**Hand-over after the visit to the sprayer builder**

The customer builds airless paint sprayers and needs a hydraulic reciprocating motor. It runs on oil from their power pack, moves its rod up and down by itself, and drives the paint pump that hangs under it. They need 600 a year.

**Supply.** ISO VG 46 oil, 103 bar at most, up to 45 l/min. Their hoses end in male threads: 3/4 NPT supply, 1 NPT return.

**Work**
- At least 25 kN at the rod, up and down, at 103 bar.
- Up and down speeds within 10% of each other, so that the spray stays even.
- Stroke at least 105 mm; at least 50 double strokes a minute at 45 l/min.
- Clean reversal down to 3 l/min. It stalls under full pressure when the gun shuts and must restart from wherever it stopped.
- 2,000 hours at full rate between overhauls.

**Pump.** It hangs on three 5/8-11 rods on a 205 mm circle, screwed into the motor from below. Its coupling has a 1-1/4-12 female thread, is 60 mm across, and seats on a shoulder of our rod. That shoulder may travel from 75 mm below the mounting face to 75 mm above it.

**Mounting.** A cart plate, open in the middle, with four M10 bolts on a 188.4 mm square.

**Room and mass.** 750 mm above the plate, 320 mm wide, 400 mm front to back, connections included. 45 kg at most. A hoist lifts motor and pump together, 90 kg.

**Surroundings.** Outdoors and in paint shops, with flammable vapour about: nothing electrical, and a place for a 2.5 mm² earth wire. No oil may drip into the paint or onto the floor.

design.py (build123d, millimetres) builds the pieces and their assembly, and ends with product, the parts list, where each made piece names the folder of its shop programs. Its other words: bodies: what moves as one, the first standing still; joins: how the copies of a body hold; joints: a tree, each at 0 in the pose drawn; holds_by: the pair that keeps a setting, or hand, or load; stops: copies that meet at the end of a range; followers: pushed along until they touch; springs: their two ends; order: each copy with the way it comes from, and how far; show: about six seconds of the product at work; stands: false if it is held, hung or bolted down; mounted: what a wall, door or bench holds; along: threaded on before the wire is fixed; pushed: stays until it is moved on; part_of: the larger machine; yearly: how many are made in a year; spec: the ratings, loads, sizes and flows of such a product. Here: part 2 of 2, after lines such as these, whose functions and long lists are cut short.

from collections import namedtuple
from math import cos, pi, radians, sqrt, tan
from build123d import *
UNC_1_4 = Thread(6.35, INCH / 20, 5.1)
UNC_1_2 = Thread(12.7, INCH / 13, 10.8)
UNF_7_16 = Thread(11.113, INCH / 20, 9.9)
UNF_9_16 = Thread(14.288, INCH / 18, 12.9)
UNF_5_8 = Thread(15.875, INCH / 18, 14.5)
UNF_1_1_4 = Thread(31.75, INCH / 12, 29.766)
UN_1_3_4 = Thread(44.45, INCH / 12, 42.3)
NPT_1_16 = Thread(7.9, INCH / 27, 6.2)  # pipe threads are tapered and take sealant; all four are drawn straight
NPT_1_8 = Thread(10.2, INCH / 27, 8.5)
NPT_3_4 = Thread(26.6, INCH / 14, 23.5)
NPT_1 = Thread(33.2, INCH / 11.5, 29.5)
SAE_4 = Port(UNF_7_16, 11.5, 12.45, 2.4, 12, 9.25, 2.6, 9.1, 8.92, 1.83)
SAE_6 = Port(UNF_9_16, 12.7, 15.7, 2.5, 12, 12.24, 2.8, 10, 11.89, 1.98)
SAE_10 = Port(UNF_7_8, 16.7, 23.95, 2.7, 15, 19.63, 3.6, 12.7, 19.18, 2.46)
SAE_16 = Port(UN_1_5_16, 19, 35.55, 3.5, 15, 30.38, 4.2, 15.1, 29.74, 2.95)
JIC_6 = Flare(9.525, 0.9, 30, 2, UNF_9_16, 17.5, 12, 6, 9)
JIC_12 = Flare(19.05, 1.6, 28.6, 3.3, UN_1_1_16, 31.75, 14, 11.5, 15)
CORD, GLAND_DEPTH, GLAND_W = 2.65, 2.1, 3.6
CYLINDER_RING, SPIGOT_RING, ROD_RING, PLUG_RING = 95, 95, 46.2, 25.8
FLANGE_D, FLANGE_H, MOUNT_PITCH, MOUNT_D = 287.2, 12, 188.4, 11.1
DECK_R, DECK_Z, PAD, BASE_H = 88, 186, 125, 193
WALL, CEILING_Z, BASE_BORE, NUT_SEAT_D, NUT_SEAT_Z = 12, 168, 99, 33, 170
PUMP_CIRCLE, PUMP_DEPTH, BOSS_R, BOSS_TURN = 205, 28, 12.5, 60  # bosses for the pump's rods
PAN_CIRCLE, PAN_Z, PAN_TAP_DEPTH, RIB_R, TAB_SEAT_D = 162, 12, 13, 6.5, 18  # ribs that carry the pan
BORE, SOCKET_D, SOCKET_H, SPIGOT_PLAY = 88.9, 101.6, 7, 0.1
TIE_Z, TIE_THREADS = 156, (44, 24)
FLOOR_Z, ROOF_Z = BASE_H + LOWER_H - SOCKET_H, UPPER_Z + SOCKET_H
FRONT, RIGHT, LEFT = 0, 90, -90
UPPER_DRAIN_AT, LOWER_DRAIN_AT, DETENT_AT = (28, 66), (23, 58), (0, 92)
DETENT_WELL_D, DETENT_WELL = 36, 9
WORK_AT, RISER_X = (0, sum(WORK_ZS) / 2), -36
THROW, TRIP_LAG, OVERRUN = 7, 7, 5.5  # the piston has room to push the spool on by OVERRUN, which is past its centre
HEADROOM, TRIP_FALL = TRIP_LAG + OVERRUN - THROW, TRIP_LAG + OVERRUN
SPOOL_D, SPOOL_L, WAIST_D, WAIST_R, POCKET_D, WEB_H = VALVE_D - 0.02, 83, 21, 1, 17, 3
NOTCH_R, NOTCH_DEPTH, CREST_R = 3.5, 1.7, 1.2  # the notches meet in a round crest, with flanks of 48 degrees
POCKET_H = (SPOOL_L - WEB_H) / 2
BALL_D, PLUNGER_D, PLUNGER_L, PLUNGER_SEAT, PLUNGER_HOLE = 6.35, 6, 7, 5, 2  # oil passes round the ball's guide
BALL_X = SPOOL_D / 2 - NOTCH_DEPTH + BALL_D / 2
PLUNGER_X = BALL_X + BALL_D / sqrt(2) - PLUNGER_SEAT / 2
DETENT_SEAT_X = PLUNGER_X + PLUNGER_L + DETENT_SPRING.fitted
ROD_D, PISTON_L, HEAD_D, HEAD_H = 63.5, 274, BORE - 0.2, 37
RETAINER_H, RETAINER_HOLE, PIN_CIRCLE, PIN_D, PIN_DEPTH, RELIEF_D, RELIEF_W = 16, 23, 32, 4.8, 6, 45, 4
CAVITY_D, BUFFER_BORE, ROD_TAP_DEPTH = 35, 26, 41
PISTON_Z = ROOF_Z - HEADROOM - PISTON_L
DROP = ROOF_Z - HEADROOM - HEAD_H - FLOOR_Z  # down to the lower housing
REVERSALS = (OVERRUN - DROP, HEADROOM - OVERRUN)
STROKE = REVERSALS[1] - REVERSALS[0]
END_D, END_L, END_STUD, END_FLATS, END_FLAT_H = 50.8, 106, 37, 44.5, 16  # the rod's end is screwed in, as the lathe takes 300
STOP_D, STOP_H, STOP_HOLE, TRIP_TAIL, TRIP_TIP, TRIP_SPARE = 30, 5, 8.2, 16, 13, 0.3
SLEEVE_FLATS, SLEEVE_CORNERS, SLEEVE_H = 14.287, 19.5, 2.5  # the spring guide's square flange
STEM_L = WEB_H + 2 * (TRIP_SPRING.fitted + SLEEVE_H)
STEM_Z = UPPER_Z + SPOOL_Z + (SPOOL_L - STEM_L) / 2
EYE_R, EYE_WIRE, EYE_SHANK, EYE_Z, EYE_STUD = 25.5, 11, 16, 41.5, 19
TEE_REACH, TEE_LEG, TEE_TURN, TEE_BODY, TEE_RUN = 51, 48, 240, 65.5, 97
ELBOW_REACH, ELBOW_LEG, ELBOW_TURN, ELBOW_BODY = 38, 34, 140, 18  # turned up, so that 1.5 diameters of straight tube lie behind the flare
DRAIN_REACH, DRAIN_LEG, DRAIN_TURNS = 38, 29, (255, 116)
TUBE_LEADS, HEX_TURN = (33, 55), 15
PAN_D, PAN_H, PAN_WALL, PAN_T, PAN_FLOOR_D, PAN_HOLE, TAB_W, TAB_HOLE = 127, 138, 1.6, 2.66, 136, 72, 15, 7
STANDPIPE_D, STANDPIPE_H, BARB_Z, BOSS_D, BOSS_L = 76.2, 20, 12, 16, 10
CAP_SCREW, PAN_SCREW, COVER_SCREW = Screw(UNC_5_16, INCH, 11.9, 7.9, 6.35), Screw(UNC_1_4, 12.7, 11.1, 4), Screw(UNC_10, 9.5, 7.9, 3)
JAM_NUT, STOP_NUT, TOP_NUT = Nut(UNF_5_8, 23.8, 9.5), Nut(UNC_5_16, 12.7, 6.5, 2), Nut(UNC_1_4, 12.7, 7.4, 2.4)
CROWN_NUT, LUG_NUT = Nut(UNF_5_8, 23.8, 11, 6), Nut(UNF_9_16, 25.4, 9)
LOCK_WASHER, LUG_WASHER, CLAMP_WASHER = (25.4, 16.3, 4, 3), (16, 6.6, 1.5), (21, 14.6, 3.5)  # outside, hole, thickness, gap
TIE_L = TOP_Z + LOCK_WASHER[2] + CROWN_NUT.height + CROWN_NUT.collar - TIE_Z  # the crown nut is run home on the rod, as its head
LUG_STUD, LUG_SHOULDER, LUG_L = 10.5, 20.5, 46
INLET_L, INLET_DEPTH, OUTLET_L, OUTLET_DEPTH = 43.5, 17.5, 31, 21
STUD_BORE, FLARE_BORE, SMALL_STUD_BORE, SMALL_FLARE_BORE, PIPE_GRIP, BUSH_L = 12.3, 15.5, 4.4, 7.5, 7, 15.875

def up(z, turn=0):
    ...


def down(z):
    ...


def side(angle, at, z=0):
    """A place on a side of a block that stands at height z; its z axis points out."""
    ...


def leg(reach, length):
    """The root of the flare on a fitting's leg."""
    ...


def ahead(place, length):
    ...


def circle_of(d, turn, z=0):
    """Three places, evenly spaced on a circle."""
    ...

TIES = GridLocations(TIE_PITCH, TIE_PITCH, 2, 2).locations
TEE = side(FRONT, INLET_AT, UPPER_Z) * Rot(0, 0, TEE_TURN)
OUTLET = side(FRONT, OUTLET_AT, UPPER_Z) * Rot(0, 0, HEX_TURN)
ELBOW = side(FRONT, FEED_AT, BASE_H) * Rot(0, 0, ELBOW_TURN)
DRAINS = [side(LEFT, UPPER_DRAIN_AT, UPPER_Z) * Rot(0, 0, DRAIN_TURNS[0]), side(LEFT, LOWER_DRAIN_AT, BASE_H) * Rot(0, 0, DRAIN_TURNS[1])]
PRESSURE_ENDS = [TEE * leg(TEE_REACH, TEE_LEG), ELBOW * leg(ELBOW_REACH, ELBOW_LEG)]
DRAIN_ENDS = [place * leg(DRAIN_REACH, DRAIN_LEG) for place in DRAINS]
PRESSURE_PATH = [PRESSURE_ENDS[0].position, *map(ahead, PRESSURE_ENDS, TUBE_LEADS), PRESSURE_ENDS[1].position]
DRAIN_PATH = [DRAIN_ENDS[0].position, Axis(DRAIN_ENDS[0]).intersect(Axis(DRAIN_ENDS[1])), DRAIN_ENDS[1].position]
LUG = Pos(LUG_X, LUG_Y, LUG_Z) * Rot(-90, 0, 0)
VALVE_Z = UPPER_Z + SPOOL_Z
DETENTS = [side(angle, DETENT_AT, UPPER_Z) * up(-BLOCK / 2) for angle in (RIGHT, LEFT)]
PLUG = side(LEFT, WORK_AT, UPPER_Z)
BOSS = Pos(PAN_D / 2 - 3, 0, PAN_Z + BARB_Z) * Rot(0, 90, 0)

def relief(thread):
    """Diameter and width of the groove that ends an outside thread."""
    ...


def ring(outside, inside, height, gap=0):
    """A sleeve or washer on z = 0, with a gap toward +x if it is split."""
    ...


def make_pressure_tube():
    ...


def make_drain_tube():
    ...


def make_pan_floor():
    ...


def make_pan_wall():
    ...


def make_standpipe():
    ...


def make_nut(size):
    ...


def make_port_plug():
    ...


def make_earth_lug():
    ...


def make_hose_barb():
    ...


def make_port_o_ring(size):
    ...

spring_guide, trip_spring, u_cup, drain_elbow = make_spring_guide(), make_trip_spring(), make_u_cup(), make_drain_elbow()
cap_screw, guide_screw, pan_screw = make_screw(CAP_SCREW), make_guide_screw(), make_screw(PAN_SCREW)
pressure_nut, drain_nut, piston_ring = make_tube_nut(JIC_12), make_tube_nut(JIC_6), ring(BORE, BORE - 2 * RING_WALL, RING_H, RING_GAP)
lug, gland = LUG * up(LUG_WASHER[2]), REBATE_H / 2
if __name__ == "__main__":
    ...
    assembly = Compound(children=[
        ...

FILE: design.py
        OUTLET * up(-SAE_16.seat_depth / 2) * make_port_o_ring(SAE_16),  # Outlet O-ring-1
        PLUG * make_port_plug(),  # Port plug-1
        PLUG * up(-SAE_6.seat_depth / 2) * make_port_o_ring(SAE_6),  # Port plug O-ring-1
        *[place * drain_elbow for place in DRAINS],  # Drain elbow
        Pos(PRESSURE_PATH[0]) * make_pressure_tube(),  # Pressure tube-1
        *[place * pressure_nut for place in PRESSURE_ENDS],  # Pressure tube nut

        Pos(DRAIN_PATH[0]) * make_drain_tube(),  # Drain tube-1
        *[place * drain_nut for place in DRAIN_ENDS],  # Drain tube nut
        up(PAN_Z - PAN_T) * make_pan_floor(),  # Pan floor-1
        up(PAN_Z) * make_pan_wall(),  # Pan wall-1
        up(PAN_Z) * make_standpipe(),  # Standpipe-1

        BOSS * ring(BOSS_D - 0.1, NPT_1_8.d, BOSS_L),  # Weld boss-1
        BOSS * up(BOSS_L) * make_hose_barb(),  # Hose barb-1
        *[place * down(-PAN_T) * pan_screw for place in circle_of(PAN_CIRCLE, BOSS_TURN, PAN_Z)],  # Pan screw
        LUG * ring(*LUG_WASHER),  # Lug washer-1
        lug * make_earth_lug(),  # Earth lug-1
        lug * up(LUG_SHOULDER) * ring(*CLAMP_WASHER),  # Clamp washer-1
        lug * up(LUG_SHOULDER + CLAMP_WASHER[2], -HEX_TURN) * make_nut(LUG_NUT),  # Lug nut-1
    ])


def made(name, material, finish, **more):
    return {name: {"folder": name.lower().replace(" ", "_"), "material": material, "finish": finish, **more}}


def bought(name, what, finish="zinc steel", material="steel", **more):
    return {name: {"bought": what, "finish": finish, "material": material, **more}}


def seal(name, inside, cord=CORD):
    return bought(name, f"ORING {inside}x{cord}", "black rubber", "rubber NBR")


def male(thread, z0, z1, place=Location(), outside=True):
    return {"male": outside, "d": thread.d, "pitch": thread.pitch, "from": list(ahead(place, z0)), "to": list(ahead(place, z1))}


def female(thread, z0, z1, place=Location()):
    return male(thread, z0, z1, place, False)


def on_stud(size):
    return male(size.thread, -size.neck_length, -size.stud)


def on_nose(size, place):
    return male(size.thread, -size.grip - 2, -size.lip - 1.5 * size.wall - 1, place)


def in_nut(size):
    return female(size.thread, -size.grip, -size.lip)


def bought_nut(name, what, size, *look):
    return bought(name, what, *look, threads=[female(size.thread, 0, size.height + size.collar)])


def bought_screw(name, what, size, *look):
    return bought(name, what, *look, threads=[male(size.thread, 0, -size.length)])


def copies(name, count):
    return [f"{name}-{n + 1}" for n in range(count)]


def put(names, way, travel, **more):
    """A step of the assembly: the copies come from the side that a vector or a place's z axis points to."""
    way = list(Axis(way).direction) if isinstance(way, Location) else way
    return {"put": names if isinstance(names, list) else [names], "from": way, "travel": travel, **more}


def group(name, first, *steps):
    return {"group": name, "steps": [{"put": [first]}, *steps]}


def detent_steps(n):
    place = DETENTS[n - 1]
    return [put(f"{name}-{n}", place, 60) for name in ("Detent ball", "Ball guide", "Detent spring", "Small O-ring", "Detent retainer")]


ABOVE, BELOW = [0, 0, 1], [0, 0, -1]
IRON, STEEL, ALLOY, TURNING = "ductile iron", "steel C45", "alloy steel 42CrMo4", "free-cutting steel 11SMnPb30"
CASE, TUBE = "case-hardening steel 16MnCr5", "mild steel S235"
PAINT = "light grey paint"
BAR = 103
PULL, PUSH = [round(BAR / 10 * pi / 4 * square) for square in (BORE ** 2 - ROD_D ** 2, ROD_D ** 2)]  # up and down; seals and passages take a tenth
INLET, ABOVE_PISTON = list(ahead(TEE, TEE_RUN + 30)), [RISER_X, 0, ROOF_Z + 10]
TUBES = (("Pressure tube", PRESSURE_ENDS[0]), ("Drain tube", DRAIN_ENDS[0]))

product = {
    "name": "Reciprocating hydraulic motor",
    "yearly": 600,
    "part_of": "airless paint sprayer",
    "stands": False,
    "mounted": ["Base-1"],
    "pieces": {
        **made("Base", "aluminium A356", PAINT, threads=[female(UNF_5_8, NUT_SEAT_Z, BASE_H, place) for place in TIES]),
        **made("Lower housing", IRON, PAINT),
        **made("Upper housing", IRON, PAINT, threads=[female(UNF_7_16, -SAE_4.seat_depth, -SAE_4.depth, side(angle, DETENT_AT) * up(-DETENT_WELL)) for angle in (RIGHT, LEFT)]),
        **made("Cylinder", "structural steel S355", PAINT),
        **made("Tie rod", ALLOY, "zinc steel", threads=[male(UNF_5_8, 0, TIE_THREADS[0]), male(UNF_5_8, TIE_L, TIE_L - TIE_THREADS[1])]),
        **made("Piston", STEEL, "chrome", threads=[female(UN_1_3_4, PISTON_L, PISTON_L - RETAINER_H + RELIEF_W), female(UNF_1_1_4, 0, ROD_TAP_DEPTH)]),
        **made("Piston retainer", STEEL, "steel", threads=[male(UN_1_3_4, 0, RETAINER_H)]),
        **made("Rod end", STEEL, "zinc steel", threads=[male(UNF_1_1_4, relief(UNF_1_1_4)[1], END_STUD)]),
        **made("Trip rod", ALLOY, "steel"),
        **made("Stop washer", STEEL, "steel"),
        **made("Spring guide", STEEL, "steel"),
        **made("Spool", CASE, "steel"),  # ground to suit its honed bore
        **made("Flanged guide", TURNING, "steel"),
        **made("Stop plug", STEEL, "steel"),
        **made("End cap", TURNING, "zinc steel"),
        **made("Ball guide", STEEL, "steel"),
        **made("Detent retainer", TURNING, "zinc steel", threads=[on_stud(SAE_4)]),
        **made("Trip spring", "spring steel", "steel"),
        **made("Detent spring", "spring steel", "steel"),
        **made("Buffer spring", "spring steel", "steel"),
        **made("Pressure tube", TUBE, "zinc steel", set=True),
        **made("Drain tube", TUBE, "zinc steel", set=True),
        **made("Drip cover", "steel DC01", "zinc steel"),
        **made("Cover collar", TUBE, "zinc steel"),
        **made("Pan floor", "steel DC01", "zinc steel"),
        **made("Pan wall", TUBE, "zinc steel"),
        **made("Standpipe", TUBE, "zinc steel"),
        **bought("Piston ring", "split piston ring 88.9 x 3.15", "dark grey", "cast iron", flexible=True),  # springs open over the head, like a clip
        **bought("Rod bearing", "split rod guide ring 2-1/2 x 2-5/8 x 3/4, bronze-filled PTFE", "brown plastic", "PTFE", flexible=True),
        **bought("U-cup", "U-cup rod seal 63.5 x 76.2 x 9.5, 350 bar", "blue plastic", "TPU"),
        **bought("Guide bush", "bronze sleeve bearing 1/2 x 5/8 x 5/8", "bronze", "phosphor bronze"),
        **bought("Detent ball", f"BALL {BALL_D}", "steel"),
        **seal("Spigot O-ring", SPIGOT_RING), **seal("Cylinder O-ring", CYLINDER_RING), **seal("Rod O-ring", ROD_RING), **seal("Stop plug O-ring", PLUG_RING),
        **seal("Small O-ring", *SAE_4[-2:]), **seal("Port plug O-ring", *SAE_6[-2:]), **seal("Feed O-ring", *SAE_10[-2:]), **seal("Outlet O-ring", *SAE_16[-2:]),
        **bought("Lock washer", "spring lock washer 5/8"),
        **bought_nut("Crown nut", "crown nut 5/8-18", CROWN_NUT),
        **bought_nut("Jam nut", "hex jam nut 5/8-18", JAM_NUT),
        **bought_nut("Stop nut", "self-locking hex nut 5/16-18", STOP_NUT),  # 13 N m
        **bought_nut("Top nut", "self-locking heavy hex nut 1/4-20", TOP_NUT),  # 5 N m
        **bought_screw("Cap screw", "socket cap screw 5/16-18 x 1", CAP_SCREW),
        **bought("Guide screw", "ISO10642 M6x12", "blackened steel"),
        **bought_screw("Pan screw", "hex screw 1/4-20 x 1/2", PAN_SCREW),
        **bought_screw("Cover screw", "hex screw 10-24 x 3/8", COVER_SCREW),
        **bought("Lifting ring", "forged eye bolt 1/2-13", threads=[male(UNC_1_2, 0, -EYE_STUD)]),
        **bought("Drilling plug", "socket pipe plug 1/16 NPT", threads=[male(NPT_1_16, 0, -PIPE_GRIP)]),
        **bought("Port plug", "hex O-ring plug 9/16-18", threads=[on_stud(SAE_6)]),
        **bought("Inlet tee", "run tee, 7/8-14 O-ring stud x 3/4 tube 37 degree flare",
                 threads=[on_stud(SAE_10), on_nose(JIC_12, up(TEE_RUN)), on_nose(JIC_12, leg(TEE_REACH, TEE_LEG))]),
        **bought("Feed elbow", "elbow, 7/8-14 O-ring stud x 3/4 tube 37 degree flare", threads=[on_stud(SAE_10), on_nose(JIC_12, leg(ELBOW_REACH, ELBOW_LEG))]),
        **bought("Drain elbow", "long elbow, 7/16-20 O-ring stud x 3/8 tube 37 degree flare", threads=[on_stud(SAE_4), on_nose(JIC_6, leg(DRAIN_REACH, DRAIN_LEG))]),
        **bought("Inlet adapter", "swivel adapter, 1-1/16-12 flare x 3/4 NPT female", threads=[in_nut(JIC_12), female(NPT_3_4, INLET_L, INLET_L - INLET_DEPTH)]),
        **bought("Outlet adapter", "adapter, 1-5/16-12 O-ring stud x 1 NPT female", threads=[on_stud(SAE_16), female(NPT_1, OUTLET_L, OUTLET_L - OUTLET_DEPTH)]),
        **bought("Pressure tube nut", "flare nut with sleeve, 3/4 tube", threads=[in_nut(JIC_12)]),
        **bought("Drain tube nut", "flare nut with sleeve, 3/8 tube", threads=[in_nut(JIC_6)]),
        **bought("Weld boss", "weld half coupling 1/8 NPT", material=TUBE, threads=[female(NPT_1_8, BOSS_L, 0)]),
        **bought("Hose barb", "hose barb 1/8 NPT x 1/4", "brass", "brass", threads=[male(NPT_1_8, 0, -PIPE_GRIP)]),
        **bought("Earth lug", "split-bolt earth lug, 1/4-20 stud", "tin", "brass", threads=[male(UNC_1_4, 0, -LUG_STUD), male(UNF_9_16, LUG_L, LUG_SHOULDER)]),
        **bought("Lug washer", "washer 1/4"),
        **bought("Clamp washer", "washer 9/16", "tin", "brass"),
        **bought_nut("Lug nut", "heavy hex nut 9/16-18", LUG_NUT, "tin", "brass"),
    },
    "bodies": {
        "frame": ["Base-1"],
        "piston": ["Piston-1", *copies("Piston ring", 2), "Piston retainer-1", "Buffer spring-1", "Rod end-1", "Rod O-ring-1",
                   "Drip cover-1", "Cover collar-1", "Cover screw-1"],
        "trip rod": ["Trip rod-1", "Stop washer-1", "Stop nut-1", "Top nut-1", *copies("Spring guide", 2)],
        "spool": ["Spool-1"],
        "right detent": ["Detent ball-1", "Ball guide-1"],
        "left detent": ["Detent ball-2", "Ball guide-2"],
    },
    "joins": [
        ["Guide bush-1", "Flanged guide-1", "press"],
        *[[name, "Pan floor-1", "weld"] for name in ("Pan wall-1", "Standpipe-1")],  # TIG, all round
        ["Weld boss-1", "Pan wall-1", "weld"],
        ["Cover collar-1", "Drip cover-1", "weld"],
    ],
    "joints": [
        # Oil moves the piston; when it is idle, the lips of the U-cups keep it up
        {"name": "stroke", "type": "slide", "on": "frame", "moves": "piston", "at": [0, 0, PISTON_Z], "axis": ABOVE,
         "range": [-DROP, HEADROOM], "holds_by": ["U-cup-2", "Piston-1"]},
        {"name": "trip", "type": "slide", "on": "frame", "moves": "trip rod", "at": [0, 0, ROOF_Z], "axis": ABOVE, "range": [-TRIP_FALL - TRIP_SPARE, HEADROOM + TRIP_SPARE]},
        {"name": "valve", "type": "slide", "on": "frame", "moves": "spool", "at": [0, 0, VALVE_Z], "axis": ABOVE,
         "range": [-THROW, 0], "holds_by": ["Detent ball-1", "Spool-1"]},
        *[{"name": name, "type": "slide", "on": "frame", "moves": name, "at": list(ahead(place, BALL_X)), "axis": list(Axis(place).direction), "range": [0, NOTCH_DEPTH + 0.1]}
          for name, place in zip(("right detent", "left detent"), DETENTS)],
    ],
    "stops": [
        {"joint": "stroke", "at": -DROP, "between": ["Piston-1", "Lower housing-1"]},
        {"joint": "stroke", "at": HEADROOM, "between": ["Piston-1", "Upper housing-1"]},
        {"joint": "valve", "at": -THROW, "between": ["Spool-1", "Flanged guide-1"]},
        {"joint": "valve", "at": 0, "between": ["Spool-1", "Stop plug-1"]},
    ],
    "followers": [
        # The piston pushes the trip rod, and the rod the spool.
        {"joint": "trip", "between": ["Stop washer-1", "Piston retainer-1", "Piston-1", "Buffer spring-1"], "pushed": True},
        {"joint": "valve", "between": ["Spool-1", *copies("Spring guide", 2)], "pushed": True},
        {"joint": "right detent", "between": ["Detent ball-1", "Spool-1"], "toward": -1},
        {"joint": "left detent", "between": ["Detent ball-2", "Spool-1"], "toward": -1},
    ],
    "springs": [
        {"copy": "Trip spring-1", "from": ["trip rod", [0, 0, STEM_Z + SLEEVE_H]], "to": ["spool", [0, 0, VALVE_Z + POCKET_H]]},
        {"copy": "Trip spring-2", "from": ["spool", [0, 0, VALVE_Z + POCKET_H + WEB_H]], "to": ["trip rod", [0, 0, STEM_Z + STEM_L - SLEEVE_H]]},
        *[{"copy": copy, "from": [body, list(ahead(place, PLUNGER_X + PLUNGER_L))], "to": ["frame", list(ahead(place, DETENT_SEAT_X))]}
          for copy, body, place in zip(copies("Detent spring", 2), ("right detent", "left detent"), DETENTS)],
    ],
    "order": [
        {"put": ["Base-1"]},
        group("gland", "Lower housing-1", put("Drilling plug-1", ABOVE, 20), put("Rod bearing-1", BELOW, 50),
              put("U-cup-2", ABOVE, 60), put("U-cup-1", BELOW, 20), put("Spigot O-ring-1", BELOW, 15)),
        put("@gland", ABOVE, 30),
        group("barrel", "Cylinder-1", put("Cylinder O-ring-1", BELOW, 10), put("Cylinder O-ring-2", ABOVE, 10)),
        put("@barrel", ABOVE, 20),
        put("Feed O-ring-2", ELBOW, 10), put("Feed elbow-1", ELBOW, 20), put("Small O-ring-4", DRAINS[1], 10), put("Drain elbow-2", DRAINS[1], 20),
        *[group(tube, f"{tube} nut-1", put(f"{tube}-1", end, 20), {"put": [f"{tube} nut-2"], "along": f"{tube}-1"}) for tube, end in TUBES],
        put("@Pressure tube", PRESSURE_ENDS[1], 25), put("@Drain tube", DRAIN_ENDS[1], 20),
        # The valve is built on the bench, with the trip rod's flats in a vise
        group("valve", "Trip rod-1", *[put(name, ABOVE, 120) for name in ("Spring guide-1", "Trip spring-1", "Spool-1", "Trip spring-2", "Spring guide-2", "Top nut-1")]),
        group("guide", "Flanged guide-1", put("Guide bush-1", BELOW, 25)),
        group("stop", "Stop plug-1", put("Stop plug O-ring-1", BELOW, 20)),
        group("piston", "Piston-1", put("Rod end-1", BELOW, 40), put("Buffer spring-1", ABOVE, 200), put("Piston ring-1", BELOW, 420), put("Piston ring-2", ABOVE, 20)),
        group("head", "Upper housing-1", put("@guide", BELOW, 30), put(copies("Guide screw", 3), BELOW, 30),
              put("Port plug O-ring-1", PLUG, 10), put("Port plug-1", PLUG, 20), put("Outlet O-ring-1", OUTLET, 10), put("Outlet adapter-1", OUTLET, 25),
              put("Feed O-ring-1", TEE, 10), put("Inlet tee-1", TEE, 20), put("Inlet adapter-1", TEE, 25),
              put("Small O-ring-3", DRAINS[0], 10), put("Drain elbow-1", DRAINS[0], 20),
              put("@valve", ABOVE, 280), put("@stop", ABOVE, 30), put("End cap-1", ABOVE, 20), put(copies("Cap screw", 3), ABOVE, 50), put("Lifting ring-1", ABOVE, 25),
              put("Piston retainer-1", BELOW, 150), put("Stop washer-1", BELOW, 25), put("Stop nut-1", BELOW, 20), put("@piston", BELOW, 160)),
        put("@head", ABOVE, 430, aside={f"{tube} nut-1": list(Axis(end).direction * 15) for tube, end in TUBES}),  # by its lifting ring; the nuts hang low
        # Each rod, with its crown nut locked on, is screwed through the base as a bolt, at 100 N m; 7 mm of its thread are to spare
        put(copies("Lock washer", 4), ABOVE, 10),
        *[step for n in range(1, 5) for step in (group(f"bolt {n}", f"Tie rod-{n}", put(f"Crown nut-{n}", ABOVE, 25)), put(f"@bolt {n}", ABOVE, 430))],
        put(copies("Jam nut", 4), BELOW, 180),
        *detent_steps(1), *detent_steps(2),
        group("cover", "Cover collar-1", put("Drip cover-1", ABOVE, 25)),
        put("Rod O-ring-1", BELOW, 190), put("@cover", BELOW, 190), {"put": ["Cover screw-1"], "path": [[0, -10, 0], [0, 0, -190]]},
        group("pan", "Pan floor-1", put("Standpipe-1", ABOVE, 20), put("Pan wall-1", ABOVE, 30), put("Weld boss-1", BOSS, 15), put("Hose barb-1", BOSS, 15)),
        put("@pan", BELOW, 160), put(copies("Pan screw", 3), BELOW, 25),
        put("Lug washer-1", LUG, 20), put("Earth lug-1", LUG, 30), put("Clamp washer-1", LUG, 30), put("Lug nut-1", LUG, 30),
    ],
    "spec": {
        "size": [FLANGE_D, None, 668], "grams": 40000,
        "mates": [["Inlet adapter-1", "3/4 NPT"], ["Outlet adapter-1", "1 NPT"], ["Base-1", f"holes {MOUNT_PITCH}"]],
        "work": [{"drive": "stroke", "by": "fluid", "out": "stroke", "travel": STROKE, "newtons": 0.9 * PULL, "rated": PULL}],
        "loads": [{"in": name, "bar": BAR} for name in ("Cylinder-1", "Upper housing-1", "Lower housing-1", "Pressure tube-1")]
        + [{"on": "Rod end-1", "newtons": PUSH, "way": ABOVE}, {"on": "Rod end-1", "newtons": PULL, "way": BELOW},  # oil on the piston's faces carries these
           {"on": "Lifting ring-1", "newtons": 1000, "way": ABOVE}],
        "flows": [
            {"of": "oil", "bar": BAR, "in": INLET, "out": ABOVE_PISTON, "open": {"valve": 0}, "shut": {"valve": -THROW}, "bore": 10},
            {"of": "oil", "bar": BAR, "in": ABOVE_PISTON, "out": list(ahead(OUTLET, 20)), "open": {"valve": -THROW}, "shut": {"valve": 0}, "bore": 10},
            {"of": "oil", "bar": BAR, "in": INLET, "out": [0, (BORE + ROD_D) / 4, FLOOR_Z + 20], "bore": 10},
        ],
    },
    "show": [
        {"move": {"stroke": REVERSALS[0] + TRIP_LAG}, "seconds": 1.1, "steady": True}, {"move": {"stroke": REVERSALS[0]}, "seconds": 1.8, "steady": True},
        {"move": {"valve": -THROW}, "seconds": 0.3},
        {"move": {"stroke": -TRIP_LAG}, "seconds": 1.1, "steady": True}, {"move": {"stroke": REVERSALS[1]}, "seconds": 2.1, "steady": True},
        {"move": {"valve": 0}, "seconds": 0.3},
    ],
}
